We need a charger layer for our home energy stack: a module that sits on the battery packs, carries the inverter, and charges an electric car from the stack's DC bus or feeds the house from the car. It comes with a cable, a CCS2 plug (IEC 62196-3, configuration FF) and a wall holder for the plug. Plan on 4,000 a year. I want works cost under €2,000, with the tooling spread over three years.

The stack fixes a lot. Layers are 700 mm wide and 260 mm deep; the ends may stick out, up to 920 mm overall, and the layer may add at most 300 mm of height. Packs and inverter share one seat: two 12 mm guide pins 680 mm apart, two lugs 13 mm high, four M5 lock threads, and a connector block 48 × 94 mm that stands 35 mm up, with contacts for plus, minus, earth and CAN. The bus is 750 V, can feed 10 kA into a fault, and must pass 100 A through to the inverter, which weighs up to 45 kg. Two people lift the module, so keep it under 40 kg.

It has to give 11 kW both ways with any car above 300 V, and cope with batteries from 200 to 900 V. The car must be isolated from the bus. It lives outdoors: IP66 for the electronics, −25 to 55 °C, full power at 35 °C. People start a session with a card, and should see the status when they come from either side. Anything that runs all the time will wear out, so a fitter must be able to change it without opening the sealed electronics. The plug should leave its holder with a one-handed pull of 20 to 100 N, and the holder should stay within 200 × 250 mm on the wall.

# The design

## What the numbers ask for

- **Car side:** 11 kW at 300 V is 37 A. I set 40 A, 12.5 kW and 150 to 1,000 V.
- **Bus side:** 12,500 W / 750 V = 17 A for the converter, and 100 A straight through to the inverter. Fuses must break 10 kA.
- **Weight above:** 45 kg is 441 N, or 221 N on each end.
- **Heat:** 16 switches at 28 W make 448 W. With coils and leads I allow 600 W.
- **Water and air:** the electronics must be sealed, yet 600 W has to get out.

## Where the heat, the weight and the current go

| Choice | Taken | Alternative | Why it loses |
|---|---|---|---|
| Cooling | Sealed tub, fins behind it in a fan duct | No fans | 17 fins of 80 × 580 mm have about 1.6 m². At some 5 W/m²K in still air, 600 W heats them 75 K above the air |
| Converter | Two half-power stages in parallel | One stage | One layer of each winding, with its bobbin and wrap, already fills 11.5 of the core's 12.7 mm window; twice the copper doesn't fit |
| Stack load | Bent steel frame at each end | Through the cast tub | The tub is 240 mm high in a 270 mm layer. It would need machined feet above and below to fill the 30 mm that are left |
| Lower connector | Floats ±0.75 mm | Fixed | The guide pins have 0.3 mm of play a side, so a fixed connector could take side load before they do |

The sealed chamber faces forward and the fins point back. Two 80 mm fans draw air in at one end cover and out at the other. With an estimated 76 m³/h, still to be tested, the air warms by about 25 K at 600 W.

## Converting both ways with isolation

Each stage has a full bridge on both sides of a transformer, so power flows either way. The core's middle leg is 19.6 × 54 mm, or 1,058 mm². At 100 kHz with 14 turns on the bus side, the flux is 750 / (4 × 100,000 × 14 × 0.00106) = 0.13 T. The car side has 10 turns, so it matches the bus at 536 V. Above that the controller narrows the pulses to hold the flux.

The windings carry 17 A in 5 mm² and 24 A in 8 mm² of litz, 3.4 and 3.0 A/mm². Taped margins of 3.5 mm on each winding and 1 mm of wrap between them give 8 mm of creepage from bus to car. Transformers and chokes are potted in a pocket of the casting, which leads their heat to the fins.

The switches lie on ceramic pads that overhang their plinths all round, which lengthens the creepage path to the chassis. One bridge board design serves both sides.

## Landing one layer on another

The connector block below stands 35 mm up and the lugs only 13, so the block arrives first. The funnel catches it within about 3 mm and centres the module. The contact pins lie inside the well, where the funnel guards them. Earth mates first and the signals last: the earth pin stands 2.5 mm ahead of the power pins, and those stand 3 mm ahead of the signal pins.

Copper bars of 16 × 3 mm carry the bus through. At the screw holes 28.2 mm² is left. With the converter's 17 A on top of the inverter's 100 A: 117 A / 28.2 mm² = 4.1 A/mm².

In each frame two uprights, 17 and 27 mm wide in 2 mm steel, stand between the openings. The inverter puts 221 N / 88 mm² = 2.5 MPa on them. Even as a pin-ended strut 196 mm long, the narrower one buckles only at about 580 N.

## Keeping water out and fans reachable

The lid presses a 3 mm cord into a 2.3 mm groove, a 23% squeeze, and stops on the rim. Twenty screws stand at most 90 mm apart. Fans, lights and reader connect through five sealed sockets in the tub's end walls. The fan tray hangs on two screws behind the left end cover, which snaps off.

The front panel and reader window are plastic, because metal would block the card reader. A light strip sits in each end cover.

## Plug and holder

The plug's earth socket stands 1.5 mm ahead of the DC pair and the pilot pair 5 mm behind it, so earth makes first and the pilot breaks first. A retainer traps the contacts from behind, with temperature sensors against both DC barrels. The cable has 16 mm² DC cores: 40 / 16 = 2.5 A/mm².

A leaf spring in the holder hooks the plug's own lock notch, so the plug needs no extra latch. The cable hangs on a saddle behind the holder's face, which keeps the wall area small.

## Pieces at 4,000 a year

| Pieces | Material | Process and what it asks |
|---|---|---|
| Chassis, stack lugs | aluminium A380 | Die cast, then machined or drilled: draft, and stock on the chassis seats |
| End frames, shield plates | galvanised steel DX51D | Laser, and brake for the frames: bend radius of one thickness |
| Duct cover, lid, fan tray | aluminium 5052-H32 | Laser; only the duct cover is bent |
| Panel, end covers, reader window and cap | PC V0 | Injection moulded: even walls, draft |
| Light diffusers | PC | Injection moulded |
| Stack connectors, plug mouldings | PA6-GF30 V0 | Injection moulded |
| Bobbins, coil cradle | PBT-GF30 V0 | Injection moulded |
| Holder; bend sleeve | ASA; TPU | Injection moulded |
| Contact sockets; stack pins | copper CuCr1Zr; brass C360 | Turned, silver plated |
| Through bars | copper ETP | Laser, brake, tin; then two half-lapped layers of 0.25 mm silicone glass tape, 1 mm in all, up to 10 mm from the screws' axes |
| Cores | ceramic ferrite MnZn | Pressed and fired: no undercuts |
| Switch clamps | stainless steel 304 | Stamped |

Cost decides the frames and the duct cover. As laser-cut sheet they need no tool of their own, where castings or pressings would. Aluminium also holds the duct cover at about 1.9 kg, against 5.5 kg in steel.

**Bought:** switches, sealed contactors, 63 A and 2 A fuses rated for 30 kA, fans, contact bands, gland, sealed sockets, vent, screws, clinch nuts and rope handles.

## Order of assembly

1. Wind the coils and pot them in the chassis.
2. Fit gland, sockets, vent, stack connectors and taped through bars.
3. Fit the bridge boards with their switches, then the shield plates with the switchgear, then the control board.
4. Add end frames, fans, duct cover, lugs and guide pins.
5. Build the plug on its cable, then close the lid and test for leaks.
6. On site, lower the module by its rope handles and take them off, drive the lock screws, fit panel and end covers, and hang the holder.

## Check against the brief

| Target | Verdict |
|---|---|
| 11 kW both ways above 300 V; 200 to 900 V | To be tested; designed for 12.5 kW, 40 A, 150 to 1,000 V |
| Car isolated from the bus | To be tested; 8 mm of creepage between windings |
| 10 kA fault | To be tested: the fuses are rated for 30 kA, but the through bars lie ahead of them and rely on the packs' own protection. A short there could start a fire, so 1 mm of tape insulates the bars between their joints. The joints stay bare, 10 mm apart, and are checked for loose metal before the lid closes. The packs' fuse data must still show that every short, from the weakest up to 10 kA, is cut off before the bars, or the thinner 10 mm² leads from them, overheat |
| 100 A through | To be tested for temperature rise; 4.1 A/mm² at the bars' weakest section, with the converter's 17 A on top |
| 700 × 260 mm; at most 920 mm overall | Met: 700 × 260, and 823 over the end covers |
| At most 300 mm of height | Met: 270 mm; connector and lugs enter the layer above |
| Shared stack seat | Met for pins, lugs and locks: a 12.6 mm hole and a 14 × 12.6 mm slot for the pins, 1 mm round the lugs, four M5 lock screws. Not shown for the connector: its well narrows from 48.1 to 47.5 mm, so a block with straight 48 mm sides would jam. The packs' drawing must confirm the block's taper and the contacts' places before the mould is cut |
| Under 40 kg | To be tested; estimate about 35 kg |
| Carries 45 kg | To be tested; the uprights have margin, but flange bending needs a proof load |
| IP66 | To be tested; lid cord squeezed 23%, connector gasket 25%, foam 33% |
| −25 to 55 °C, full power at 35 °C | To be tested; full power estimated to 40 °C, reduced above |
| CCS2 | To be tested with gauges |
| Card; status from either side | Card range to be tested, board 9.5 mm behind the face; status met, a strip at each end |
| Running parts changed without opening the electronics | Met: the fans come out behind the left end cover |
| Pull of 20 to 100 N | To be tested; estimate 30 to 70 N |
| Holder within 200 × 250 mm | Met: 166 × 202 mm |
| Under €2,000 | Not costed; untooled sheet parts and repeated boards and plates serve it. Quotes for all parts, with the tooling spread over 12,000 modules, must settle it before release |

**Weak spots, accepted unless something must still be done:**

- Only about 2.6 m of cable lies outside the module, which suits only a car parked close by. This stays open: the buyer must say what reach is needed before the cable's length is fixed.
- The plug is meant to be splash-proof, not IP66; a spray test must still show that much.
- Flux and peak current depend on the firmware's pulse control. A fault there could saturate a core and destroy switches, so a current trip that works without the firmware must be worked out before the boards are ordered.
- The DC pair's position and polarity must be checked against the standard's sheet before the mould is cut and the first cable is built.
- Missed: rounded rib and boss roots in the plug shells. A dropped plug could crack at a sharp root and bare parts at up to 900 V. Before the mould is cut, a radius that follows the curved walls must be worked out, and the plug drop-tested.
- The funnel's 3 mm catch asks for care when two people lower the module. Fingers could be crushed between the layers, so two rope handles come in the box. Each hooks into both eyes of a stack lug and keeps hands at the module's top, 270 mm above the gap. At 40 kg an eye carries 98 N; lugs and frames must pass a lifting test before the first delivery.

**Not yet in the model that follows:**

- Rounded shell roots: they hold up its release, as do the packs' fuse data.
- The through bars' tape and the two rope handles; the lugs' eyes are drawn.

design.py (build123d, millimetres) builds the pieces and their assembly, and ends with product, the parts list, where each made piece names the folder of its shop programs. Its other words: bodies: what moves as one, the first standing still; joins: how the copies of a body hold; joints: a tree, each at 0 in the pose drawn; holds_by: the pair that keeps a setting, or hand, or load; order: each copy with the way it comes from, and how far; show: about six seconds of the product at work; stands: false if it is held, hung or bolted down; mounted: what a wall, door or bench holds; comes_out: pulls right out; bends: pressed aside as the other moves; part_of: the larger machine; in_place: wound, tied or threaded where it sits; carries: the load of its use; yearly: how many are made in a year; spec: the ratings, loads, sizes and flows of such a product; tools: tool points with their payload; harnesses: wires and cables with their ends, holds and runs, cut to length. Part 1 of 3:

FILE: design.py
"""Stackable two-way DC vehicle charging module, 12.5 kW, with its CCS2 plug and wall holster."""
import math
from functools import cache

from build123d import *


WIDTH, HEIGHT, DEPTH = 700, 270, 260
DRAFT, FINE_DRAFT, SEAM = 1, 0.6, 0.3
WALL_R, ROOT_R = 1.3, 0.8  # inside corners of the mouldings: between walls, and at thin walls, ribs and tubes
M4_HOLE, M5_HOLE, M6_HOLE, CLINCH_HOLE, LOCK_NUT_HOLE = 4.5, 5.5, 6.6, 5.4, 6.4
SHEET, PANEL_T, EDGE_BREAK = 2, 3, 0.3
HALF = (HEIGHT - SHEET) / 2  # the end frames' half height
FRONT_Y, BACK_Y, FLOOR_Y = -DEPTH / 2, DEPTH / 2 - 2.5, 36


def four(a, b):
    return [(i * a, j * b) for i in (-1, 1) for j in (-1, 1)]


BASE = Pos(0, 0, 10)  # the top of the layer below; the lock screws reach into it
MIDDLE = BASE * Pos(0, 0, HALF)
BAY = MIDDLE * Pos(0, FLOOR_Y, 0) * Rot(90, 0, 0)  # the sealed chamber: y up, z from its floor to the lid
FLIP = Rot(180, 0, 0)

# Chassis, lid and cooling
TUB_X, TUB_W, TUB_H, TUB_R, WALL = 13, 610, 230, 8, 5
RIM, RIM_T, RIM_W, RIM_H, STOCK = 144, 8, WIDTH - 2 * PANEL_T - 0.2, 266, 0.5
SEAL_OUT, SEAL_CORD, GROOVE_W, GROOVE_DEEP = 4.5, 3, 4, 2.3
LID_OUT, LID_SCREW_OUT = 17.5, 12.5
LID_SCREWS = [(TUB_X + 84 * (k - 3.5), s * (TUB_H / 2 + LID_SCREW_OUT)) for s in (-1, 1) for k in range(8)]
LID_SCREWS += [(TUB_X + x, y) for x, y in four(TUB_W / 2 + LID_SCREW_OUT, 45)]
FINS, FIN_PITCH, FIN_ROOT, FIN_H, FIN_L, FIN_X, PLENUM = 17, 13.5, 5, 80, 580, 22, 20
POT_X, POT_W, POT_H, POT_LEVEL, POT_DRAFT = -5, 90, 78, 75, 1.1
EARTH_BOSSES, BOSS_H = [(-264, -45), (243, 20)], 18
GLAND_X = {-1: TUB_X - TUB_W / 2 - WALL, 1: TUB_X + TUB_W / 2 + WALL}
PORTS = {"cable": (-1, 40, 38, 32), "fan 1": (-1, -88, 24, 12), "fan 2": (-1, 88, 24, 12), "light 1": (-1, 75, 116, 12),
         "light 2": (1, 75, 116, 12), "reader": (1, -20, 116, 12), "vent": (1, 0, 24, 12)}  # end, y, z, thread x 1.5
OUTLETS, OUTLET_IN, OUTLET_OUT = list(PORTS)[1:-1], 8, 11  # sealed M8 sockets for all that lies outside the chamber
FRAME_X, FRAME_TAB_Y, FRAME_BACK = 324, 114, FLOOR_Y - BACK_Y + SHEET
FRAME_WINDOWS = [(-56, 100, 196), (38, 54, 196), (142, 100, 176)]  # z, width, height; the last leaves the two tabs that carry the chassis
FAN, FAN_T, FAN_PITCH, FAN_BORE, FAN_HUB, FAN_Y, FAN_Z, TRAY_SCREW_Y = 80, 38, 71.5, 76.4, 35, 55, -47.5, 110

# Power stage. Each bridge has its own axes: u away from the pot, v across.
BRIDGE_FROM, BRIDGE_L, BRIDGE_W, BOARD_T = 54, 180, 208, 2
BRIDGES = [Pos(POT_X, 0) * Rot(0, 0, a) * Pos(BRIDGE_FROM, 0) for a in (0, 180)]  # bus side, car side
POSTS, SUPPORT = [(u, v) for u in (10, 152) for v in (-97, 97)], (167, 18)
LEGS, LEG_U, SWITCH_V = [52 * (k - 1.5) for k in range(4)], 42, 13
SWITCHES = [v + s * SWITCH_V for v in LEGS for s in (-1, 1)]
SWITCH_T, LEAD_PITCH = 5, 5.45  # TO-247
LEADS = [(16, -LEAD_PITCH), (13, 0), (16, LEAD_PITCH)]  # gate, drain, source: staggered for 4 mm of air between their pads
PLINTH, PLINTH_W, PLINTH_L = 1.5, 23, 43
PAD_T, PAD_W, PAD_L = 1, 36, 51.5  # a pad overhangs its plinth all round: 10 mm of creepage from switch to chassis
GATE_PLUG, GATE_PINS, BARRIER_U, SUPPLY_V = (98, -35), "+12V GND AH AL BH BL OFF GND AMPS HEAT VOLTS", 81.6, 3
SHARED_NETS = ("+12V", "GND", "OFF")
SINK_WELL, SINK_WELL_H, SENSOR_D, SENSOR_L, SENSOR_LEADS = (95, 0), 12, 4, 12, [(-1.25, 0), (1.25, 0)]
CUSHION_D, CUSHION_T, CUSHION_SQUEEZE = 8, 3, 0.7  # 65 N on the middle of each switch
CLAMP_Z, CLAMP_U, CLAMP_T = PLINTH + PAD_T + SWITCH_T + CUSHION_T - CUSHION_SQUEEZE, 18, 2.5
CLAMP_OUTLINE, CLAMP_R = [(-6.5, -6.5), (19, -19), (29, -19), (29, 19), (19, 19), (-6.5, 6.5)], 4
CUBES = [(170, -18), (170, 52), *[(9, v) for v in (-52, -10, 10, 52)]]  # screw terminals: plus, minus, and the four legs
CUBE, CUBE_H, CUBE_THREAD, CUBE_PINS = 10, 8.5, 7.5, [(4.435 * i, 4.435 * j) for i in (-1, 0, 1) for j in (-1, 0, 1)]
STANDOFF = 40
SHIELD_Z = BOSS_H + BOARD_T + STANDOFF
CONTROL_Z, CONTROL_L = SHIELD_Z + SHEET + STANDOFF, 190
GEAR_U, GEAR_H, CONTACTOR_V, CONTACTOR_EAR, POLE, FUSE_PITCH, FUSE_TAG = 126, 50, (12, 62), 27, 10, 76, 2
FUSE_V = CONTACTOR_V[0] - POLE - FUSE_PITCH / 2
INSULATOR_V = FUSE_V - FUSE_PITCH / 2
TERMINAL_Z = SHIELD_Z + SHEET + GEAR_H
TAP_TAG, TAP_END = 0.8, (51, 0, 5)
CORE_W, CORE_H, CORE_D, CORE_LEG, CORE_WINDOW, CORE_BACK, CORE_Y = 65, 41.5, 54, 19.6, 45, 10, 72  # E65 section, double depth, long legs
BOBBIN_L, BOBBIN_W, BOBBIN_H, CHEEK, CHEEK_OUT = 58.4, 24, 62.4, 1.6, 9.8
PRIMARY, WRAP, SECONDARY, MARGIN = 3.8, 1, 4.5, 3.5  # one layer each; the taped margins give 8 mm of creepage between them
RING_D, RING_BORE, RING_H, RING_BUILD, CHOKE_Y = 63, 38, 25, 4, 18.5
RING_GAPS, RING_GAP = 6, 1.5
CRADLE_T, FENCE_L, FENCE_H, FENCE_T = 2.5, 44, 7.5, 2
CHOKE_Z = CRADLE_T + RING_D / 2 + RING_BUILD
POT_SENSOR = (-CORE_D / 2 - SENSOR_D / 2 - 1, CORE_Y + 28, POT_H - SENSOR_L)
COIL_LEADS, LEAD_PAIR = {"Primary": (BOBBIN_L + PRIMARY) / 2, "Secondary": -BOBBIN_L / 2 - PRIMARY - WRAP - SECONDARY / 2}, (-5, 5)

# Stack seat and connectors
SEAT_X, PIN_Y, PIN_D, LUG_Y, LUG_L, LUG_W, LUG_H, LUG_SCREW, EYE_Y, EYE_Z = 340, -68, 12, 20, 136, 10, 13, 38, 17, 7.5
PIN_PLAY, SEAT_PLAY, LAYER_GAP = 0.6, 2, 0.5  # the guide pins take side loads, and only the frames bear on the layer below
LOCKS = [(0, -55.5), (0, 94.5)]  # screws that clamp each frame to the layer below
GUIDE_PIN, GUIDE_THREAD = [(PIN_D / 2 - 2, 0), (PIN_D / 2, -4), (PIN_D / 2, -LUG_H)], (4, 7.5)
BLOCK_X, BLOCK_Y, BLOCK_W, BLOCK_L, BLOCK_H = 271, -41, 48, 94, 35
FLANGE_W, FLANGE_L, FLANGE_T, FLANGE_SCREWS = 86, 116, 4, four(35.5, 36)
SEAT_Z, GASKET_T, GASKET_GAP, PORT_W, PORT_L, PORT_R = 119.5, 2, 1.5, 56, 102, 6
FLOAT, FLOAT_T, FLOAT_GAP, SHOULDER_D, SHOULDER_L = 1.5, 3, 2, 6, 5  # the lower connector slides on shoulder screws
FLANGE_Z, WELL_Z = SEAT_Z + GASKET_GAP, -SEAT_Z - FLOAT_GAP
BLOCK_TOP, LIP = HALF + SHEET + BLOCK_H - FLANGE_Z, 4
POLES, SIGNALS = [(0, 32), (0, 6), (0, -20)], [(-9, -36), (9, -36)]  # minus, plus, earth; CAN
WELL_TOP, FUNNEL, PIN_SEAT, SOCKET_L, BAR_W, BAR_T, BAR_OUT = 26.5, 11, 18, 63, 16, 3, 22
PIN_FLATS, SOCKET_FLATS, COLLAR = 14, 12, {"dc": 7, "pilot": 1.5}  # hexagons take the bar screws' torque
FOAM_T, FOAM_W = 6, 6  # the block of the layer below squeezes it to 4
PIN_REACH = {"earth": 24, "dc": 21.5, "pilot": 18.5}  # the funnel centres the block, then earth mates, signals last
BAR_LOW, BAR_HIGH = WELL_Z + WELL_TOP + PIN_SEAT, FLANGE_Z + BLOCK_TOP - LIP - SOCKET_L

# Panel and end covers
PANEL_LIP, PANEL_END, PANEL_SCREW_Z = 16, 34, 80
WINDOW_X, WINDOW_Z, WINDOW_W, WINDOW_H, READER_SCREW, READER_Z = 161, 12, 66, 32, 38, 9.5
READER_X, READER_L, READER_W, READER_PLUG_Y, READER_PLUG_Z = 19, 124, 44, 12, 13
CAP_X, CAP_L, CAP_W, CAP_FOOT, CAP_ROOF, CAP_TOP = 27, 148, 52, PANEL_T + 2, 17.8, 19.4
NECK_D, NECK_BORE, NECK_L, LEAD_SEAL_L = 12, 9, {"light": 30, "reader": 9}, 7  # a sealed way out for a board's lead
REACH, CORNER_R, COVER_WALL = {-1: 75, 1: 48}, 25, 2.4
RIBS, RIB_Y, RIB_PITCH, RIB_W, RIB_H, RIB_R = 12, 124, 17.3, 6.4, 3, 0.7
SLOT_ROWS, SLOT_W, SLOT_L, SLOT_PITCH = 6, 7, 44, 54
LIGHT_Y, LIGHT_GROOVE, LIGHT_DEEP, LIGHT_W, LIGHT_PLUG_Z = -83, 27, 6, 12, 20
SHELF_OUT, SHELF_IN, SHELF_R = HALF - SHEET - 0.2, HALF - SHEET - 2.4, 0.6  # top and bottom walls pass inside the frame's flanges
SNAP_Y, SNAP_W, SNAP_IN, BARB = (-87, 108), 12, 9, 1.5
TONGUE, GUSSETS, GUSSET_H, GUSSET_R = 3.5, [RIB_Y - RIB_PITCH * k for k in (6.5, 10.5)], 40, 0.5  # tongues rest a cover on the frame

# Holster and plug: y up, z out of the wall from the holster's face
HOLSTER = BASE * Pos(-402, 587, 558) * Rot(90, 0, 0)
FACE_W, FACE_H, FACE_R, BEVEL, BEVEL_DEEP, SKIRT, SKIN = 156, 202, 36, 17, 13, 5, 2.5
SADDLE_D, SADDLE_H, SADDLE_Y, SADDLE_Z, SADDLE_DEEP = 128, 160, -4, -8, 72
FACE_SCREWS, WALL_SCREWS, SOCKET_SCREWS, EAR_W, EAR_Z = four(43, 24), four(30, 45), [(0, 35), (0, -25)], 98, -11
CABLE_D, CABLE_GRIP, LEAD_D = 21, 20.4, 4.5
JAW_Z, JAW_W, JAW_L = -33, 16, 19  # they grip the cable at each side of the saddle
# IEC 62196 type 2 female over the DC pair of configuration FF (CCS2)
WELL_D, WELL_FLAT, WELL_DEEP, TUBE_BACK, DC_PITCH, DC_DROP, DC_WELL = 51.8, 18.9, 35.5, 8, 27, 48.5, 27
SHROUD, DC_SHROUD = 5.6, 4
NOSE_W, NOSE_H, NOSE_R, NOSE_L, PLATE = 64, SHROUD + WELL_FLAT + DC_DROP + DC_WELL / 2 + DC_SHROUD, 13, 42, 3
NOSE_Z, EARTH_Y, NOTCH_Z = -38, NOSE_H / 2 - SHROUD - WELL_FLAT, -12.3
NOSE_BACK = NOSE_Z + NOSE_L + PLATE
WAIST_W, WAIST_H, WAIST_Y = 24, 7, EARTH_Y - (WELL_D / 2 + DC_DROP - DC_WELL / 2) / 2  # it joins the two shrouds
LEAF_T, LEAF_W, HOOK_W, LEAF_Y, LEAF_DIP, LEAF_FLANK, SOCKET_FLOOR = 0.6, 18, 9, NOSE_H / 2 + 2, 7, 60, 4
CONTACT_L = {"earth": 35.5, "dc": 34, "pilot": 29}  # earth makes first, the pilot breaks first
WAYS = {"dc": [(s * DC_PITCH / 2, EARTH_Y - DC_DROP) for s in (-1, 1)], "earth": [(0, EARTH_Y)],
        "pilot": [(s * 8, EARTH_Y + 11.2) for s in (1, -1)]}  # plus, minus; earth; control over minus, on the left of the plug's face, and proximity
EMPTY_WAYS = [(s * x, EARTH_Y - y) for x, y in ((16, 0), (8, 13.9)) for s in (1, -1)]  # they cover the car's AC pins
TUBES = {"dc": 19, "earth": 13.8, "pilot": 9.3}
CONTACTS = {"dc": (8, 12, 8.5, 5.5, 16), "earth": (6, 9.5, 7, 4.5, 14), "pilot": (3, 6, 3.5, 1.5, 8)}  # pin, body, barrel, its bore and length
SEAT, SOCKET_DEEP, PIN_ROOM, BAND_L, BAND_ROOM, BAND_T = 8, 25, 0.7, 12, 1.2, 0.2
SENSORS = [(x, y - (CONTACTS["dc"][2] + SENSOR_D) / 2) for x, y in WAYS["dc"]]  # bedded against the DC barrels
RESISTOR_AT = (-21, EARTH_Y + 3)
GRIP_ANGLE, GRIP_FROM, GRIP_L, GRIP_W, GRIP_H = 42, (110, 1), 66, 52, 44


def along_grip(length):
    a = math.radians(GRIP_ANGLE)
    return GRIP_FROM[0] + length * math.cos(a), GRIP_FROM[1] - length * math.sin(a), GRIP_ANGLE


STATIONS = [(1, 0, 0, 70, 99, 17), (11, 0, 0, 70, 99, 17), (21, 0, 0, 70, 99, 17), (44, 3, 0, 64, 86, 18), (68, 13, 5, 56, 61, 16),
            (91, 15, 22, GRIP_W, 49, 12), *[(*along_grip(length), GRIP_W, GRIP_H, 11) for length in (0, 17, 34, 48)],
            (*along_grip(GRIP_L - 7), 50, 43, 12), (*along_grip(GRIP_L), 43, 39, 14)]  # z, y, tilt, width, height, corner
SHELL_SCREWS = [(2, 1), (2, -1), (6, 1), (9, 1), (9, -1)]  # station, above or below
ANCHOR_BITE, ANCHOR_RIBS, ANCHOR_SCREWS, ANCHOR_H, ANCHOR_L = 1.8, [(x, 0) for x in (-6.5, 0, 6.5)], [(0, -14), (0, 14)], 12, 16  # the cable clamp
SLEEVE_NECK, SLEEVE_D, SLEEVE_L, SLEEVE_IN = 26, 31, 24, 5.5


def lean(height, draft=DRAFT):
    return abs(height) * math.tan(math.radians(draft))


def cut(shape):
    add(shape, mode=Mode.SUBTRACT)


def block(width, length, corner, z0, z1, draft=0, at=((0, 0),)):
    """Blocks that narrow by their draft from z0 to z1."""
    with BuildPart() as one:
        for z in (z0, z1):
            less = lean(z - z0, draft)
            with BuildSketch(Plane.XY.offset(z)) as outline:
                Rectangle(width - 2 * less, length - 2 * less)
                if corner:
                    fillet(outline.vertices(), corner - less)
        loft(ruled=True)
    return [Pos(*place) * one.part for place in at]


def post(d, z0, z1, draft=0, at=((0, 0),)):
    """Round bosses or holes that narrow by their draft from z0 to z1."""
    one = turned((0, z0), (d / 2, z0), (d / 2 - lean(z1 - z0, draft), z1), (0, z1))
    return [Pos(*place) * one for place in at]


def turned(*profile):
    with BuildPart() as part:
        with BuildSketch(Plane.XZ):
            Polygon(*profile, align=None)
        revolve()
    return part.part


def hexagon(across, high, draft=0):
    with BuildPart() as part:
        with BuildSketch():
            RegularPolygon(across / 2, 6, major_radius=False)
        extrude(amount=high, taper=draft)
    return part.part


def strip(plane, middle_line, thickness, width, radius=None):
    """Sheet that is bent along a line in the plane; the inner radius is one thickness unless given."""
    with BuildPart() as part:
        with BuildSketch(plane):
            with BuildLine():
                FilletPolyline(*middle_line, radius=(radius or thickness) + thickness / 2)
            trace(line_width=thickness)
        extrude(amount=width / 2, both=True)
    return part.part


def level(shape, z):
    """The edges that lie flat at this height."""
    return shape.edges().filter_by(lambda edge: all(abs((edge @ t).Z - z) < 0.01 for t in (0, 0.5, 1)))


def roots(shape, z):
    """The edges round all that stands on the faces at this height."""
    return [edge for face in shape.faces().filter_by_position(Axis.Z, z - 0.01, z + 0.01) for wire in face.inner_wires() for edge in wire.edges()]


def eased(shapes, radius, z):
    """Blocks made one, with their edges at this height rounded."""
    with BuildPart() as part:
        add(shapes)
        fillet(level(part, z), radius)
    return [part.part]


def moved(places, shapes):
    return [place * shape for place in places for shape in shapes]


def on_bridges(spots):
    return [tuple((bridge * Pos(*spot)).position)[:2] for bridge in BRIDGES for spot in spots]


def port(name):
    """The spot face of a gland on an end wall, z outward."""
    end, y, z, thread = PORTS[name]
    return Pos(GLAND_X[end] - end * round(lean(RIM - RIM_T - z + thread) + 0.2, 1), y, z) * Rot(0, 90 * end, 0)


# ---- Housing

def make_chassis_casting():
    """The tub with its rim, fins, pot walls and bosses, before machining."""
    middle, under_rim, clamps = [(TUB_X, 0)], RIM - RIM_T, on_bridges([(CLAMP_U, v) for v in LEGS])
    with BuildPart() as room:
        add(block(TUB_W, TUB_H, TUB_R, RIM + STOCK, 0, DRAFT, middle))
        cut(block(WALL, HEIGHT, 0, 0, POT_H, POT_DRAFT, [(POT_X + s * (POT_W + WALL) / 2, 0) for s in (-1, 1)]))
        fillet(room.edges().group_by(Axis.Z)[0], 2)
    with BuildPart() as part:
        add(block(TUB_W + 2 * WALL, TUB_H + 2 * WALL, TUB_R + WALL, under_rim, -WALL, DRAFT, middle))
        add(block(FLANGE_W + 6, TUB_H + 2 * WALL + 4, 4, under_rim, 14, DRAFT, [(BLOCK_X - 2, 0)]))  # connector seats
        add(block(RIM_W + 1.2, RIM_H, 6, RIM + STOCK, under_rim, 2 * DRAFT))
        cut(room.part)
        fins = [FIN_PITCH * (k - (FINS - 1) / 2) for k in range(FINS)]
        add(block(FIN_L, FIN_ROOT, 2.3, -WALL, -WALL - FIN_H, 1.1, [(FIN_X, y) for y in fins[1:-1]]))
        add(block(FIN_L + PLENUM, FIN_ROOT, 2.3, -WALL, -WALL - FIN_H, 1.1, [(FIN_X - PLENUM / 2, y) for y in (fins[0], fins[-1])]))
        fillet([edge for root in part.faces().filter_by_position(Axis.Z, -WALL - 0.01, -WALL + 0.01)[0].inner_wires() for edge in root.edges()], 1)
        add(block(PLINTH_W, PLINTH_L, 3, PLINTH + STOCK, 0, -3, on_bridges([(LEG_U, v) for v in LEGS])))
        add(post(10, 0, CLAMP_Z, 2.5, clamps))  # they stop the clamps
        add(post(10, 0, BOSS_H, 2.5, on_bridges(POSTS)) + post(10, 0, SINK_WELL_H, 2.5, on_bridges([SINK_WELL])))
        add(post(13.5, 0, BOSS_H, 2.5, EARTH_BOSSES))
        cut(post(4.6, BOSS_H, 3, 3, EARTH_BOSSES) + post(SENSOR_D + 1.2, SINK_WELL_H, 2, 2.5, on_bridges([SINK_WELL])))
        cut(post(3, CLAMP_Z, 0.5, 3, clamps))
    return part.part


def seal_line(out):
    return TUB_W + 2 * out, TUB_H + 2 * out, TUB_R + out


def tapped(d, depth, at=((0, 0),), z=0):
    """Blind threads, down from z, with the tap drill's run-out and point."""
    core = {4: 3.3, 6: 5}[d] / 2
    one = turned((0, z), (d / 2, z), (d / 2, z - depth), (core, z - depth), (core, z - depth - 1.6), (0, z - depth - 1.6 - 0.6 * core))
    return [Pos(*place) * one for place in at]


def make_chassis():
    seats = [Pos(BLOCK_X, s * SEAT_Z, FLOOR_Y - BLOCK_Y) * Rot(-90 * s, 0, 0) for s in (-1, 1)]
    with BuildPart() as groove:
        add(block(*seal_line(SEAL_OUT + GROOVE_W / 2), RIM - GROOVE_DEEP, RIM, at=[(TUB_X, 0)]))
        cut(block(*seal_line(SEAL_OUT - GROOVE_W / 2), RIM - GROOVE_DEEP, RIM, at=[(TUB_X, 0)]))
    with BuildPart() as part:
        add(make_chassis_casting())
        add(block(RIM_W, HEIGHT, 0, -DEPTH, RIM), mode=Mode.INTERSECT)
        cut([groove.part, *block(PAD_W, BRIDGE_W, 0, PLINTH, CLAMP_Z, at=on_bridges([(LEG_U, 0)]))])
        cut(moved(seats, block(FLANGE_W + 16, FLANGE_L + 1.6, 0, 0, 5)))
        cut(moved(seats, block(PORT_W, PORT_L, PORT_R, -10, 0) + post(4, -10, 0, at=FLANGE_SCREWS)))
        for name, (*_, thread) in PORTS.items():
            cut(moved([port(name)], post(thread, -8, 0) + post(1.25 * thread + 4, 0, 5)))
        cut(post(4, RIM - RIM_T, RIM, at=LID_SCREWS) + post(M4_HOLE, RIM - RIM_T, RIM, at=four(SEAT_X, FRAME_TAB_Y)))
        cut(tapped(4, 10, on_bridges(POSTS), BOSS_H) + tapped(6, 14, EARTH_BOSSES, BOSS_H))
        cut(tapped(4, 9, on_bridges([(CLAMP_U, v) for v in LEGS]), CLAMP_Z))
        cut(moved([Pos(s * RIM_W / 2, y, RIM - RIM_T / 2) * Rot(0, 90 * s, 0) for s, y in four(1, PANEL_SCREW_Z)], tapped(4, 8)))
    return part.part


def make_lid():
    with BuildPart() as part:
        add(block(*seal_line(LID_OUT), 0, SHEET, at=[(TUB_X, 0)]))
        cut(post(M4_HOLE, 0, SHEET, at=LID_SCREWS))
    return part.part


def make_lid_gasket():
    with BuildSketch() as line:
        RectangleRounded(*seal_line(SEAL_OUT))
    with BuildPart() as part:
        with BuildSketch(Plane.YZ), Locations((TUB_H / 2 + SEAL_OUT, 0)):
            Circle(SEAL_CORD / 2)
        sweep(path=line.wire())
    return part.part


def end_frame(tray_holes, pin_hole):
    """A channel that carries the stack, open for glands and air, with tabs for the rim and the duct cover."""
    web, tip, top = FRAME_X + SHEET / 2, WIDTH / 2, HALF - SHEET / 2
    front, back = RIM - RIM_T - SHEET / 2, FRAME_BACK + SHEET / 2
    through_web = Pos(FRAME_X, 0, 0) * Rot(0, -90, 0)
    upper, lower = [Pos(SEAT_X, y, FLOOR_Y) * Rot(-90, 0, 0) for y in (HALF - SHEET, -HALF)]
    with BuildPart() as part:
        add(strip(Plane.XY.offset((front + back) / 2), [(tip, top), (web, top), (web, -top), (tip, -top)], SHEET, front - back - 4 * SHEET))
        add(strip(Plane.XZ, [(tip - PANEL_T - 0.5, front), (web, front), (web, back), (tip, back)], SHEET, 2 * HALF - 6 * SHEET))
        for z, wide, high in FRAME_WINDOWS:
            cut(moved([through_web], block(wide, high, 4, -30, 1, at=[(z, 0)])))
        cut(moved([through_web], post(CLINCH_HOLE, -SHEET, 0, at=tray_holes)) + post(CLINCH_HOLE, FRAME_BACK, RIM, at=four(SEAT_X, FRAME_TAB_Y)[2:]))
        cut(moved([upper], post(M4_HOLE, 0, SHEET, at=[(0, PIN_Y), (0, LUG_Y - LUG_SCREW), (0, LUG_Y + LUG_SCREW)]) + post(LOCK_NUT_HOLE, 0, SHEET, at=LOCKS)))
        cut(moved([lower], post(M5_HOLE, 0, SHEET, at=LOCKS) + block(LUG_W + 0.4 + SEAT_PLAY, LUG_L + 0.4 + SEAT_PLAY, 2, 0, SHEET, at=[(0, LUG_Y)])))
        cut(moved([lower * Pos(0, PIN_Y)], pin_hole))
        cut(moved([upper, lower], block(7, SNAP_W + 1, 1, 0, SHEET, at=[(WIDTH / 2 - SEAT_X - SNAP_IN - 3.5, y) for y in SNAP_Y])))
    return part.part


def make_right_frame():
    return end_frame([], post(PIN_D + PIN_PLAY, 0, SHEET))


def make_left_frame():
    slot = block(PIN_D + SEAT_PLAY, PIN_D + PIN_PLAY, PIN_D / 2, 0, SHEET)
    return end_frame([(FAN_Z, s * TRAY_SCREW_Y) for s in (-1, 1)], slot).mirror(Plane.YZ)


def make_fan_tray():
    """Carries both fans; its slots keep fingers out."""
    with BuildPart() as part:
        with BuildSketch() as plate:
            Rectangle(FAN + 3, 2 * FAN_Y + FAN + 3)
            Rectangle(50, 2 * TRAY_SCREW_Y + 16)
            fillet(plate.vertices(), 3)
            with GridLocations(1, 2 * TRAY_SCREW_Y, 1, 2):
                Circle(M4_HOLE / 2, mode=Mode.SUBTRACT)
            with GridLocations(1, 2 * FAN_Y, 1, 2):
                with GridLocations(FAN_PITCH, FAN_PITCH, 2, 2):
                    Circle(2.6, mode=Mode.SUBTRACT)
                for y in range(-30, 31, 10):
                    with Locations((0, y)):
                        SlotOverall(round(math.sqrt(FAN_BORE ** 2 - 4 * y * y)), 7.6, mode=Mode.SUBTRACT)
        extrude(amount=SHEET)
    return part.part


def duct_sheet():
    top, back = HALF + SHEET / 2, BACK_Y - SHEET / 2
    with BuildPart() as part:
        add(strip(Plane.YZ, [(FRONT_Y + PANEL_LIP + SEAM, top), (back, top), (back, -HALF)], SHEET, WIDTH))
        cut(block(BLOCK_W + 1, BLOCK_L + 1, 3.5, HALF, HALF + SHEET, at=[(BLOCK_X, BLOCK_Y)]))
        cut(post(M4_HOLE, HALF, HALF + SHEET, at=[(s * SEAT_X, y) for s in (-1, 1) for y in (PIN_Y, LUG_Y - LUG_SCREW, LUG_Y + LUG_SCREW)]))
        cut(moved([Pos(s * SEAT_X, 0, HALF) for s in (-1, 1)], post(M5_HOLE, 0, SHEET, at=LOCKS)))
        cut(moved([Pos(0, BACK_Y, 0) * Rot(90, 0, 0)], post(M4_HOLE, 0, SHEET, at=four(SEAT_X, FRAME_TAB_Y))))
    return part.part


def make_duct_cover():
    with BuildPart() as part:
        add(duct_sheet())
        ends = part.faces().group_by(Axis.X)
        rim = [*ends[0], *ends[-1], part.faces().sort_by(Axis.Y)[0], part.faces().sort_by(Axis.Z)[0]]
        chamfer([edge for face in rim for edge in face.edges()], EDGE_BREAK)  # the installer's hands meet these edges
    return part.part


def make_stack_lug_casting():
    bosses = [(0, s * y) for s in (-1, 1) for y in (LUG_SCREW, (LUG_L - LUG_W) / 2)]
    with BuildPart() as part:
        add(block(LUG_W + 0.4, LUG_L + 0.4, 5, 0, 2.5, 3))
        add(block(4.5, LUG_L - LUG_W, 0, 2.5, LUG_H, 2) + post(LUG_W - 0.4, 2.5, LUG_H, 2, bosses))
        cut(post(4.5, LUG_H, 3, 3, bosses[1::2]) + post(3, 0, 6, 4, bosses[::2]))
    return part.part


def make_stack_lug():
    with BuildPart() as part:
        add(make_stack_lug_casting())
        cut(post(4, 0, LUG_H, at=[(0, -LUG_SCREW), (0, LUG_SCREW)]))
        cut(moved([Pos(0, s * EYE_Y, EYE_Z) * Rot(0, 90, 0) for s in (-1, 1)], post(5, -4, 4)))  # for the installer's lifting handles
    return part.part


def make_guide_pin():
    with BuildPart() as part:
        add(turned((0, 0), *GUIDE_PIN, (0, -LUG_H)))
        cut(moved([FLIP], tapped(*GUIDE_THREAD, z=LUG_H)))
    return part.part


def panel_room(grow=0):
    return block(RIM_W + 0.3 + 2 * grow, HEIGHT - 2 * PANEL_T + 2 * grow, 2, PANEL_END, PANEL_T - grow, FINE_DRAFT, [(0, -(SHEET + LAYER_GAP) / 2)])


def make_front_panel():
    """Face down, y downward. It is plastic, which lets the card reader's field through."""
    high, middle = HEIGHT - LAYER_GAP, [(0, -(SHEET + LAYER_GAP) / 2)]
    with BuildPart() as room:
        add(block(WIDTH, HEIGHT, 0, PANEL_T, PANEL_END))
        cut(block(WIDTH + 2, 1.8, 0, PANEL_T, PANEL_LIP - 2, FINE_DRAFT, [(0, -75), (0, 75)]))  # ribs
        fillet(level(room, PANEL_T).filter_by(Axis.X), ROOT_R)
        add(eased(panel_room(), WALL_R, PANEL_T), mode=Mode.INTERSECT)
    with BuildPart() as part:
        add(block(WIDTH + 2, high, 0, PANEL_LIP, 0, FINE_DRAFT, middle) + block(WIDTH + 2, high - 12, 0, PANEL_LIP, PANEL_END, DRAFT, middle))
        add(block(WIDTH, 2 * HEIGHT, 0, 0, PANEL_END), mode=Mode.INTERSECT)
        fillet(part.edges().group_by(Axis.Z)[0].filter_by(Axis.X), 2)
        cut([room.part, *block(WINDOW_W + 2 * SEAM, WINDOW_H + 2 * SEAM, 4 + SEAM, 0, PANEL_T, at=[(WINDOW_X, -WINDOW_Z)])])
        cut(moved([Plane.YZ.location], post(M4_HOLE, -WIDTH, WIDTH, at=[(s * PANEL_SCREW_Z, FLOOR_Y - FRONT_Y - RIM + RIM_T / 2) for s in (-1, 1)])))
        cut(moved([Plane.YZ.location], block(20, 52, 5, RIM_W / 2 - 1, WIDTH, at=[(0, PANEL_END)])))  # passes the reader's lead
    return part.part


def make_reader_window():
    bosses = [(s * READER_SCREW, 0) for s in (-1, 1)]
    with BuildPart() as part:
        add(block(WINDOW_W, WINDOW_H, 4, PANEL_T, 0, DRAFT) + block(CAP_L + 4, CAP_W + 4, 6, PANEL_T, CAP_FOOT, DRAFT, [(CAP_X, 0)]))
        cut(block(WINDOW_W - 4, WINDOW_H - 4, 3, CAP_FOOT, 2, 10))
        add(post(5.5, CAP_FOOT, READER_Z, DRAFT, bosses))
        cut(post(1.8, READER_Z, PANEL_T + 1, at=bosses))
    return part.part


CAP_NECK = Pos(CAP_X + CAP_L / 2, READER_PLUG_Y, READER_PLUG_Z) * Rot(0, 90, 0)


def cap_room():
    return eased(block(CAP_L - 4, CAP_W - 4, 2, CAP_FOOT, CAP_ROOF, DRAFT, [(CAP_X, 0)]), ROOT_R, CAP_ROOF)


def make_reader_cap():
    """Bonded all round to the window, it seals the reader in."""
    with BuildPart() as part:
        add(block(CAP_L, CAP_W, 4, CAP_FOOT, CAP_TOP, DRAFT, [(CAP_X, 0)]) + moved([CAP_NECK], post(NECK_D, -1, NECK_L["reader"])))
        cut(cap_room())
        cut(moved([CAP_NECK], post(NECK_BORE, NECK_L["reader"], -3, FINE_DRAFT)))
    return part.part


def cover_plan(reach, inset):
    """An end cover from above, from its seam outward: round corner, grooves between the ribs, and the light's groove."""
    grooves = [(RIB_Y - RIB_PITCH * (k + 0.5), RIB_PITCH - RIB_W, RIB_H) for k in range(RIBS - 1)] + [(LIGHT_Y, LIGHT_GROOVE, LIGHT_DEEP)]
    x, front, back, less = reach - inset, FRONT_Y + inset, BACK_Y + 0.5 - inset, lean(reach, FINE_DRAFT)
    with BuildSketch() as plan:
        Polygon((SEAM, front), (x, front + less), (x, back - less), (SEAM, back), align=None)
        fillet(plan.vertices().group_by(Axis.X)[-1].sort_by(Axis.Y)[0], CORNER_R - inset)
        for y, wide, deep in grooves:
            with Locations((x - deep / 2, y)):
                Trapezoid(wide + 2 * inset, deep, 85, rotation=90, mode=Mode.SUBTRACT)
        low, high = (x - 0.1, x + 0.1) if inset else (x - LIGHT_DEEP - 0.1, x - 0.1)  # hollow corners: behind the crests, or in the grooves
        fillet([corner for corner in plan.vertices() if low < corner.X < high and corner.Y > LIGHT_Y - LIGHT_GROOVE / 2 - inset - 0.1], RIB_R)
    return plan.sketch


def end_cover(reach):
    shelf, under, less = SHELF_OUT, SHELF_IN, lean(reach, FINE_DRAFT)
    wall, light = reach - RIB_H - COVER_WALL / 2, Pos(reach - LIGHT_DEEP, LIGHT_Y, LIGHT_PLUG_Z) * Rot(0, 90, 0)
    with BuildPart() as gussets:
        with BuildSketch(Plane.XZ):
            Polygon((SEAM, shelf - 1), (wall, shelf - GUSSET_H), (wall, shelf - 1), align=None)
            mirror(about=Plane.XZ)
        extrude(amount=DEPTH, both=True)
        add(Part() + moved([Plane.YZ.location], block(1.2, HEIGHT, 0, SEAM, wall, -FINE_DRAFT, [(y, 0) for y in GUSSETS])), mode=Mode.INTERSECT)
    with BuildPart() as room:
        extrude(cover_plan(reach, COVER_WALL), HEIGHT, both=True)
        with BuildSketch(Plane.XZ):
            Polygon((SEAM, under), (reach, under - less), (reach, shelf), (SEAM, shelf), align=None)
            mirror(about=Plane.XZ)
        extrude(amount=DEPTH, both=True, mode=Mode.SUBTRACT)
        fillet([edge for edge in room.edges() if under - 1 < abs(edge.center().Z) < HALF and edge.center().X > 1], SHELF_R)
    with BuildPart() as part:
        extrude(Pos(0, 0, LAYER_GAP - HALF) * cover_plan(reach, 0), HEIGHT - LAYER_GAP)
        cut(room.part)
        with BuildSketch(Plane.YZ.offset(reach)):  # air slots, staggered from groove to groove
            for row in range(SLOT_ROWS):
                with Locations((RIB_Y - RIB_PITCH * (row + 0.5), SHEET / 2)), GridLocations(1, SLOT_PITCH, 1, 5 + row % 2):
                    RectangleRounded(SLOT_W, SLOT_L, 2)
            Rectangle(DEPTH, 2 * under - 3, mode=Mode.INTERSECT)
        extrude(amount=-RIB_H - COVER_WALL, mode=Mode.SUBTRACT)
        add(moved([light], post(NECK_D, -NECK_L["light"], -COVER_WALL, -FINE_DRAFT)))
        cut(moved([light], post(NECK_BORE, -NECK_L["light"], 0, FINE_DRAFT)))
        add(gussets.part)
        fillet(part.edges(Select.NEW), GUSSET_R)
        for z in (under, -shelf):
            add(block(TONGUE + SEAM, SNAP_Y[1] - SNAP_Y[0], 0, z, z + shelf - under, at=[((SEAM - TONGUE) / 2, sum(SNAP_Y) / 2)]))
        with BuildSketch(*[Plane.XZ.offset(-y) for y in SNAP_Y]):  # snap arms
            Polygon((-SNAP_IN - 6, under), (SEAM, under), (SEAM, shelf), (-SNAP_IN, shelf), (-SNAP_IN - 0.9, shelf + BARB),
                    (-SNAP_IN - 2, shelf + BARB), (-SNAP_IN - 6, shelf - 0.8), align=None)
            mirror(about=Plane.XZ)
        extrude(amount=SNAP_W / 2, both=True)
        cut(block(24, 2, 0, -HALF, HALF, at=[(0, y + s * (SNAP_W / 2 + 1)) for y in SNAP_Y for s in (-1, 1)]))
    return part.part


def make_right_cover():
    return end_cover(REACH[1])


def make_left_cover():
    with BuildPart() as part:
        add(end_cover(REACH[-1]).mirror(Plane.YZ))
        cut(block(2 * REACH[-1] - 14, 44, 12, -HALF, 8 - HALF, at=[(0, 76)]))  # the cable's way out
    return part.part


def light_hood(inset):
    with BuildPart() as part:
        add(block(LIGHT_W - 2 * inset, HEIGHT - 1 - 2 * inset, 0, 0, LIGHT_DEEP - 0.5 - inset, DRAFT))
        fillet(part.edges().group_by(Axis.Z)[-1].filter_by(Axis.Y), 2.4 - inset)
    return part.part


def make_light_diffuser():
    """Closed at both ends and bonded all round, it seals the light in."""
    with BuildPart() as part:
        add(light_hood(0))
        cut(light_hood(1.2))
    return part.part


# ---- Stack connectors

def socket_bores(kind):
    """From a socket's mouth at z = 0: the pin's way in, and the socket's room."""
    pin, body = CONTACTS[kind][:2]
    return post(pin + 1, 0, 2 * LIP) + post(body + 0.4, -CONTACT_L[kind], 0, FINE_DRAFT)


def make_upper_connector():
    """Its gasket side is z = 0; collars round the screws stop the squeeze."""
    mouth, roof, ways = BLOCK_TOP - LIP, BLOCK_TOP - 3, (("dc", POLES), ("pilot", SIGNALS))
    with BuildPart() as part:
        add(block(FLANGE_W, FLANGE_L, 6, 0, FLANGE_T, DRAFT) + post(7.4, 0, -GASKET_GAP, DRAFT, FLANGE_SCREWS))
        add(block(BLOCK_W, BLOCK_L, 3, FLANGE_T, BLOCK_TOP, FINE_DRAFT))
        chamfer(part.edges().group_by(Axis.Z)[-1], 1)
        fillet(roots(part, FLANGE_T), WALL_R)
        cut(block(BLOCK_W - 5.6, BLOCK_L - 5.6, 1.5, 0, roof, FINE_DRAFT) + post(M4_HOLE, -GASKET_GAP, FLANGE_T, at=FLANGE_SCREWS))
        for kind, places in ways:
            add(post(CONTACTS[kind][1] + 6, roof, mouth - CONTACT_L[kind], FINE_DRAFT, places))
        fillet(level(part, roof), ROOT_R)
        for kind, places in ways:
            cut(moved([Pos(x, y, mouth) for x, y in places], socket_bores(kind)))
        cut([Pos(x, y, mouth - CONTACT_L["dc"]) * hexagon(SOCKET_FLATS + 0.3, SEAT + 1, FINE_DRAFT) for x, y in POLES])
    return part.part


def make_lower_connector():
    """The well that takes the block of the layer below; its funnel guards the pins and moves it into line."""
    with BuildPart() as part:
        add(block(FLANGE_W, FLANGE_L, 6, 0, -FLANGE_T, DRAFT) + block(BLOCK_W + 9, BLOCK_L + 9, 7.5, -FLANGE_T, -FUNNEL, FINE_DRAFT))
        add(block(BLOCK_W + 6, BLOCK_L + 6, PORT_R, 0, WELL_TOP + 3, FINE_DRAFT))
        fillet(roots(part, 0) + roots(part, -FLANGE_T), ROOT_R)
        cut(eased(block(BLOCK_W + 0.1, BLOCK_L + 0.1, 3, 0, WELL_TOP, FINE_DRAFT), ROOT_R, WELL_TOP) + block(BLOCK_W + 0.1, BLOCK_L + 0.1, 3, 0, -FUNNEL, -15))
        cut(post(SHOULDER_D + FLOAT, -FLANGE_T, 0, at=FLANGE_SCREWS))
        for kind, places, boss in (("dc", POLES, 20.5), ("pilot", SIGNALS, 11)):
            add(post(boss, WELL_TOP + 3, WELL_TOP + COLLAR[kind] + 6, DRAFT, places))
            cut(post(CONTACTS[kind][1] + 0.2, WELL_TOP, WELL_TOP + PIN_SEAT, at=places))
        fillet(roots(part, WELL_TOP + 3), ROOT_R)
        cut([Pos(x, y, WELL_TOP) * hexagon(PIN_FLATS + 0.3, COLLAR["dc"], FINE_DRAFT) for x, y in POLES])
        cut(post(CONTACTS["pilot"][1] + 2.2, WELL_TOP, WELL_TOP + COLLAR["pilot"], at=SIGNALS))
    return part.part


def flange_gasket(thickness):
    with BuildPart() as part:
        add(block(FLANGE_W, FLANGE_L, 6, 0, thickness))
        cut(block(PORT_W, PORT_L, PORT_R, 0, thickness) + post(8, 0, thickness, at=FLANGE_SCREWS))
    return part.part


def make_connector_gasket():
    return flange_gasket(GASKET_T)


def make_float_gasket():
    return flange_gasket(FLOAT_T)


def make_stack_seal():
    with BuildPart() as part:
        add(block(BLOCK_W, BLOCK_L, 3, 0, FOAM_T))
        cut(block(BLOCK_W - 2 * FOAM_W, BLOCK_L - 2 * FOAM_W, 3, 0, FOAM_T))
    return part.part


def socket_profile(kind, length, flats=0):
    """Radius and height along a socket, from its mouth at z = 0: sleeve, then a hexagon, or a round seat and a crimp barrel."""
    _, body, barrel, _, tail = CONTACTS[kind]
    sleeve, widest, step = body / 2 - 0.25, 0.58 * flats or body / 2, SEAT - CONTACT_L[kind]
    seat = [(sleeve - 0.2, 0), (sleeve, -0.2), (sleeve, step + 1), (widest, step), (widest, -length)]
    return seat if flats else seat + [(barrel / 2, -length), (barrel / 2, -length - tail)]


def pin_profile(kind, reach, flats=0):
    """Radius and height along a pin, from its tip at z = 0: pin, collar, seat, and behind a round collar a crimp barrel."""
    pin, body, barrel, _, tail = CONTACTS[kind]
    widest, step, end = 0.58 * flats or body / 2 + 1, -reach - COLLAR[kind], -reach - (PIN_SEAT if flats else SEAT)
    seat = [(pin / 4, 0), (pin / 2, -pin / 3), (pin / 2, -reach), (widest, -reach), (widest, step), (body / 2, step), (body / 2, end)]
    return seat if flats else seat + [(barrel / 2, end), (barrel / 2, end - tail)]


def contact(kind, shape, length, flats=0):
    """A turned contact whose far end takes a crimped wire or, from hexagon bar, an M6 screw."""
    pin, _, _, wire, tail = CONTACTS[kind]
    profile = shape(kind, length, flats)
    end = profile[-1][1]
    with BuildPart() as part:
        add(turned((0, 0), *profile, (0, end)))
        cut(moved([FLIP], tapped(6, 11, z=-end)) if flats else post(wire, end, end + tail - 2))
        if flats:
            add(hexagon(flats, end), mode=Mode.INTERSECT)
        if shape is socket_profile:  # only the sprung band touches the pin
            cut(post(pin + PIN_ROOM, 0, -SOCKET_DEEP) + post(pin + BAND_ROOM, 0, -BAND_L))
    return part.part


PROFILES = {"stack_socket": ("dc", socket_profile, SOCKET_L, SOCKET_FLATS), "stack_pin": ("dc", pin_profile, PIN_REACH["dc"], PIN_FLATS),
            "earth_pin": ("dc", pin_profile, PIN_REACH["earth"], PIN_FLATS), "signal_pin": ("pilot", pin_profile, PIN_REACH["pilot"], 0),
            **{f"{kind}_socket": (kind, socket_profile, CONTACT_L[kind], 0) for kind in CONTACTS}}


def make_stack_socket():
    return contact(*PROFILES["stack_socket"])


def make_stack_pin():
    return contact(*PROFILES["stack_pin"])


def make_earth_pin():
    return contact(*PROFILES["earth_pin"])


def make_signal_pin():
    return contact(*PROFILES["signal_pin"])


def make_dc_socket():
    return contact(*PROFILES["dc_socket"])


def make_earth_socket():
    return contact(*PROFILES["earth_socket"])


def make_pilot_socket():
    return contact(*PROFILES["pilot_socket"])


def make_through_bar():
    low, high = BAR_LOW + BAR_T / 2, BAR_HIGH - BAR_T / 2
    with BuildPart() as part:
        add(strip(Plane.XZ, [(-9, low), (BAR_OUT, low), (BAR_OUT, high), (-9, high)], BAR_T, BAR_W))
        cut(post(M6_HOLE, BAR_LOW, BAR_HIGH))
    return part.part


# ---- Power stage and boards

def make_core_half(stock=0):
    windows = [(0, s * (CORE_WINDOW + CORE_LEG) / 4) for s in (-1, 1)]
    with BuildPart() as part:
        add(block(CORE_D, CORE_W, 0, 0, CORE_H + stock))
        cut(block(CORE_D, (CORE_WINDOW - CORE_LEG) / 2, 0, CORE_BACK, CORE_H + stock, at=windows))
    return part.part


def coil_line(build):
    return BOBBIN_L + 2 * build, BOBBIN_W + 2 * build, 2 + build


def spool():
    with BuildPart() as part:
        add(block(*coil_line(0), 0, BOBBIN_H) + block(*coil_line(CHEEK_OUT), 0, CHEEK, at=[(0, 0, 0), (0, 0, BOBBIN_H - CHEEK)]))
        fillet(roots(part, CHEEK) + roots(part, BOBBIN_H - CHEEK), ROOT_R)
    return part.part


def make_bobbin():
    with BuildPart() as part:
        add(spool())
        cut(block(2 * BOBBIN_L, BOBBIN_W - 4, 0, BOBBIN_H / 2, BOBBIN_H))  # the leads' way out
        add(block(*coil_line(0), 0, BOBBIN_H))
        cut(block(CORE_D + 1.8, CORE_LEG + 1.8, 1.1, 0, BOBBIN_H, FINE_DRAFT))
    return part.part


def coil(inner, build, lead_x):
    """One layer between the margins; its two ends rise through the upper one in sleeving."""
    with BuildPart() as part:
        add(block(*coil_line(inner + build), CHEEK + MARGIN, BOBBIN_H - CHEEK - MARGIN))
        cut(block(*coil_line(inner), 0, BOBBIN_H))
        add(post(build - 0.4, BOBBIN_H / 2, BOBBIN_H, at=[(lead_x, y) for y in LEAD_PAIR]))
    return part.part


def make_primary_winding():
    return coil(0, PRIMARY, COIL_LEADS["Primary"])


def make_secondary_winding():
    return coil(PRIMARY + WRAP, SECONDARY, COIL_LEADS["Secondary"])


def make_insulation_wrap():
    """The tape between the windings, and that in their margins."""
    with BuildPart() as part:
        add(block(*coil_line(PRIMARY + WRAP + SECONDARY), CHEEK, BOBBIN_H - CHEEK))
        cut([spool(), make_primary_winding(), make_secondary_winding()])
    return part.part


def ring(build):
    with BuildPart() as part:
        with BuildSketch(Plane.XZ), Locations(((RING_D + RING_BORE) / 4, 0)):
            RectangleRounded((RING_D - RING_BORE) / 2 + 2 * build, RING_H + 2 * build, 1.5 + build)
        revolve()
    return part.part


def make_choke_core():
    """One segment of the ring."""
    with BuildPart() as part:
        with BuildSketch(Plane.XZ), Locations(((RING_D + RING_BORE) / 4, 0)):
            RectangleRounded((RING_D - RING_BORE) / 2, RING_H, 1.5)
        revolve(revolution_arc=360 / RING_GAPS)
        cut(moved([Pos(), Rot(0, 0, 360 / RING_GAPS)], block(2 * RING_D, RING_GAP, 0, -RING_H, RING_H)))
    return part.part


def make_gap_spacer():
    return block((RING_D - RING_BORE) / 2 - 0.5, RING_H - 1, 1.5, 0, RING_GAP)[0]


def make_choke_winding():
    with BuildPart() as part:
        add(ring(RING_BUILD))
        cut([ring(0), *block(3, 2 * RING_BUILD + 2, 0, -4, 4, at=[(0, RING_D / 2)])])  # the gap between its two ends
    return part.part


def fences(grow, draft):
    return block(FENCE_L + 2 * grow, RING_H + 2 * RING_BUILD + 0.4 + 2 * grow, 1 + grow, CRADLE_T, CRADLE_T + FENCE_H, draft, [(0, -CHOKE_Y), (0, CHOKE_Y)])


def cradle_body():
    with BuildPart() as part:
        add(block(POT_W - 5, TUB_H - 10, 4, 0, CRADLE_T, DRAFT) + fences(FENCE_T, DRAFT))
        fillet(roots(part, CRADLE_T), ROOT_R)
    return part.part


def make_coil_cradle():
    """It fills the pot's floor, places the transformers in its windows, and holds the chokes off the chassis."""
    with BuildPart() as part:
        add(cradle_body())
        cut([eased([pocket], ROOT_R, CRADLE_T)[0] for pocket in fences(0, -DRAFT)])
        cut(block(CORE_D + 1, CORE_W + 1, 0.5, 0, CRADLE_T, at=[(0, -CORE_Y), (0, CORE_Y)]))
    return part.part


def make_potting():
    """It covers the windings, insulates them and leads their heat to the chassis."""
    with BuildPart() as transformer:  # resin also fills the gaps in the cores and round the cradle
        add(block(*coil_line(CHEEK_OUT + 0.2), -0.2, CHEEK + 0.2, at=[(0, 0, 0), (0, 0, BOBBIN_H - CHEEK)]))
        cut(block(2 * BOBBIN_L, BOBBIN_W - 4.4, 0, BOBBIN_H / 2, POT_H))
        add(block(*coil_line(0.2), 0, BOBBIN_H + 0.2) + block(*coil_line(PRIMARY + WRAP + SECONDARY), 0, BOBBIN_H - CHEEK))
        add(block(CORE_D, CORE_W, 0, -CORE_BACK, POT_H) + post(6, BOBBIN_H - CHEEK, POT_H, at=[(x, y) for x in COIL_LEADS.values() for y in LEAD_PAIR]))
    with BuildPart() as part:
        for z in (CRADLE_T, POT_LEVEL):
            with BuildSketch(Plane.XY.offset(z)):
                Rectangle(POT_W + 2 * lean(z, POT_DRAFT), TUB_H - 2 * lean(RIM + STOCK - z))
        loft(ruled=True)
        cut([Pos(0, s * CORE_Y, CORE_BACK) * transformer.part for s in (-1, 1)] + [cradle_body()])
        cut([Pos(0, s * CHOKE_Y, CHOKE_Z) * Rot(90, 0, 0) * ring(RING_BUILD) for s in (-1, 1)])
        cut(post(5.5, POT_LEVEL - 4, POT_H, at=four(LEAD_PAIR[1], CHOKE_Y)) + post(SENSOR_D, 0, SENSOR_L, at=[POT_SENSOR]))
    return part.part


def make_ceramic_pad():
    return block(PAD_W, PAD_L, 1, 0, PAD_T)[0]


def make_mosfet_clamp():
    """It is screwed down beside the pad, and reaches over two switches."""
    with BuildPart() as part:
        with BuildSketch() as blank:
            Polygon(*CLAMP_OUTLINE, align=None)
            fillet(blank.vertices(), CLAMP_R)
            Circle(M4_HOLE / 2, mode=Mode.SUBTRACT)
        extrude(amount=CLAMP_T)
    return part.part


def make_shield_plate():
    with BuildPart() as part:
        add(block(157, BRIDGE_W, 4, 0, SHEET, at=[(81.5, 0)]))
        cut(block(56, 170, 6, 0, SHEET) + block(20, 40, 4, 0, SHEET, at=[GATE_PLUG]))  # for the coils' leads and the gate harness
        cut(post(M4_HOLE, 0, SHEET, at=POSTS) + post(M6_HOLE, 0, SHEET, at=[(GEAR_U, INSULATOR_V)]))
        cut(post(CLINCH_HOLE, 0, SHEET, at=[(GEAR_U + s * CONTACTOR_EAR, v) for v in CONTACTOR_V for s in (-1, 1)]))
    return part.part

def make_bridge_board():
    with BuildPart() as part:
        add(block(BRIDGE_L, BRIDGE_W, 0, 0, BOARD_T, at=[(BRIDGE_L / 2, 0)]))
        cut(post(4.3, 0, BOARD_T, at=POSTS) + post(9, 0, BOARD_T, at=[(CLAMP_U, v) for v in LEGS]))
        cut(post(1.6, 0, BOARD_T, at=[(LEG_U + a, v + b) for v in SWITCHES for a, b in LEADS]))
        cut(moved([Pos(*SINK_WELL)], post(0.8, 0, BOARD_T, at=SENSOR_LEADS)))
        with BuildSketch():  # creepage slots beside each drain and under each gate supply
            with Locations([(LEG_U + 14.5, v + s * LEAD_PITCH / 2) for v in SWITCHES for s in (-1, 1)]):
                SlotOverall(9, 1.2)
            with Locations([(BARRIER_U, v + SUPPLY_V) for v in SWITCHES]):
                SlotOverall(7, 1.6, rotation=90)
        extrude(amount=BOARD_T, mode=Mode.SUBTRACT)
        cut(post(1.85, 0, BOARD_T, at=[(u + a, v + b) for u, v in CUBES for a, b in CUBE_PINS]))
    return part.part


def make_control_board():
    with BuildPart() as part:
        add(block(CONTROL_L, BRIDGE_W, 0, 0, BOARD_T))
        cut(post(4.3, 0, BOARD_T, at=four(BRIDGE_FROM + POSTS[0][0], POSTS[1][1])))
    return part.part


def make_reader_board():
    with BuildPart() as part:
        add(block(READER_L, READER_W, 0, 0, 1.6, at=[(READER_X, 0)]))
        cut(post(2.7, 0, 1.6, at=[(s * READER_SCREW, 0) for s in (-1, 1)]))
    return part.part


def make_light_board():
    return block(LIGHT_W - 3, HEIGHT - 8, 0, 0, 1)[0]


# ---- Holster

def socket_room(grow, z0, z1):
    """The dummy inlet, close enough round the nose that the plug cannot tip, with the detent spring's channel on top."""
    return (block(NOSE_W + 0.4 + 2 * grow, NOSE_H + 0.4 + 2 * grow, NOSE_R + grow, z0, z1, FINE_DRAFT)
            + block(LEAF_W + 3 + 2 * grow, 18 + 2 * grow, 2 + grow, z0, z1, FINE_DRAFT, [(0, NOSE_H / 2)]))


def bevelled_plate(inset):
    with BuildPart() as part:
        for z, less in ((-BEVEL_DEEP - SKIRT, inset), (-BEVEL_DEEP - inset / 2, inset + 0.2), (-inset, BEVEL + inset / 3)):
            with BuildSketch(Plane.XY.offset(z)):
                RectangleRounded(FACE_W - 2 * less, FACE_H - 2 * less, FACE_R - less)
        loft(ruled=True)
        fillet(part.edges().filter_by(Plane.XY).filter_by_position(Axis.Z, -BEVEL_DEEP - 2, 1), 6 - inset)
    return part.part


def make_holster_face():
    with BuildPart() as part:
        add(bevelled_plate(0))
        cut([bevelled_plate(SKIN), *block(NOSE_W + 0.8, NOSE_H + 0.8, NOSE_R, -SKIN, 0, -45)])  # a flared mouth
        add(post(7, -SKIN, EAR_Z, DRAFT, FACE_SCREWS))
        cut(post(2.8, EAR_Z, -SKIN, at=FACE_SCREWS))
    return part.part
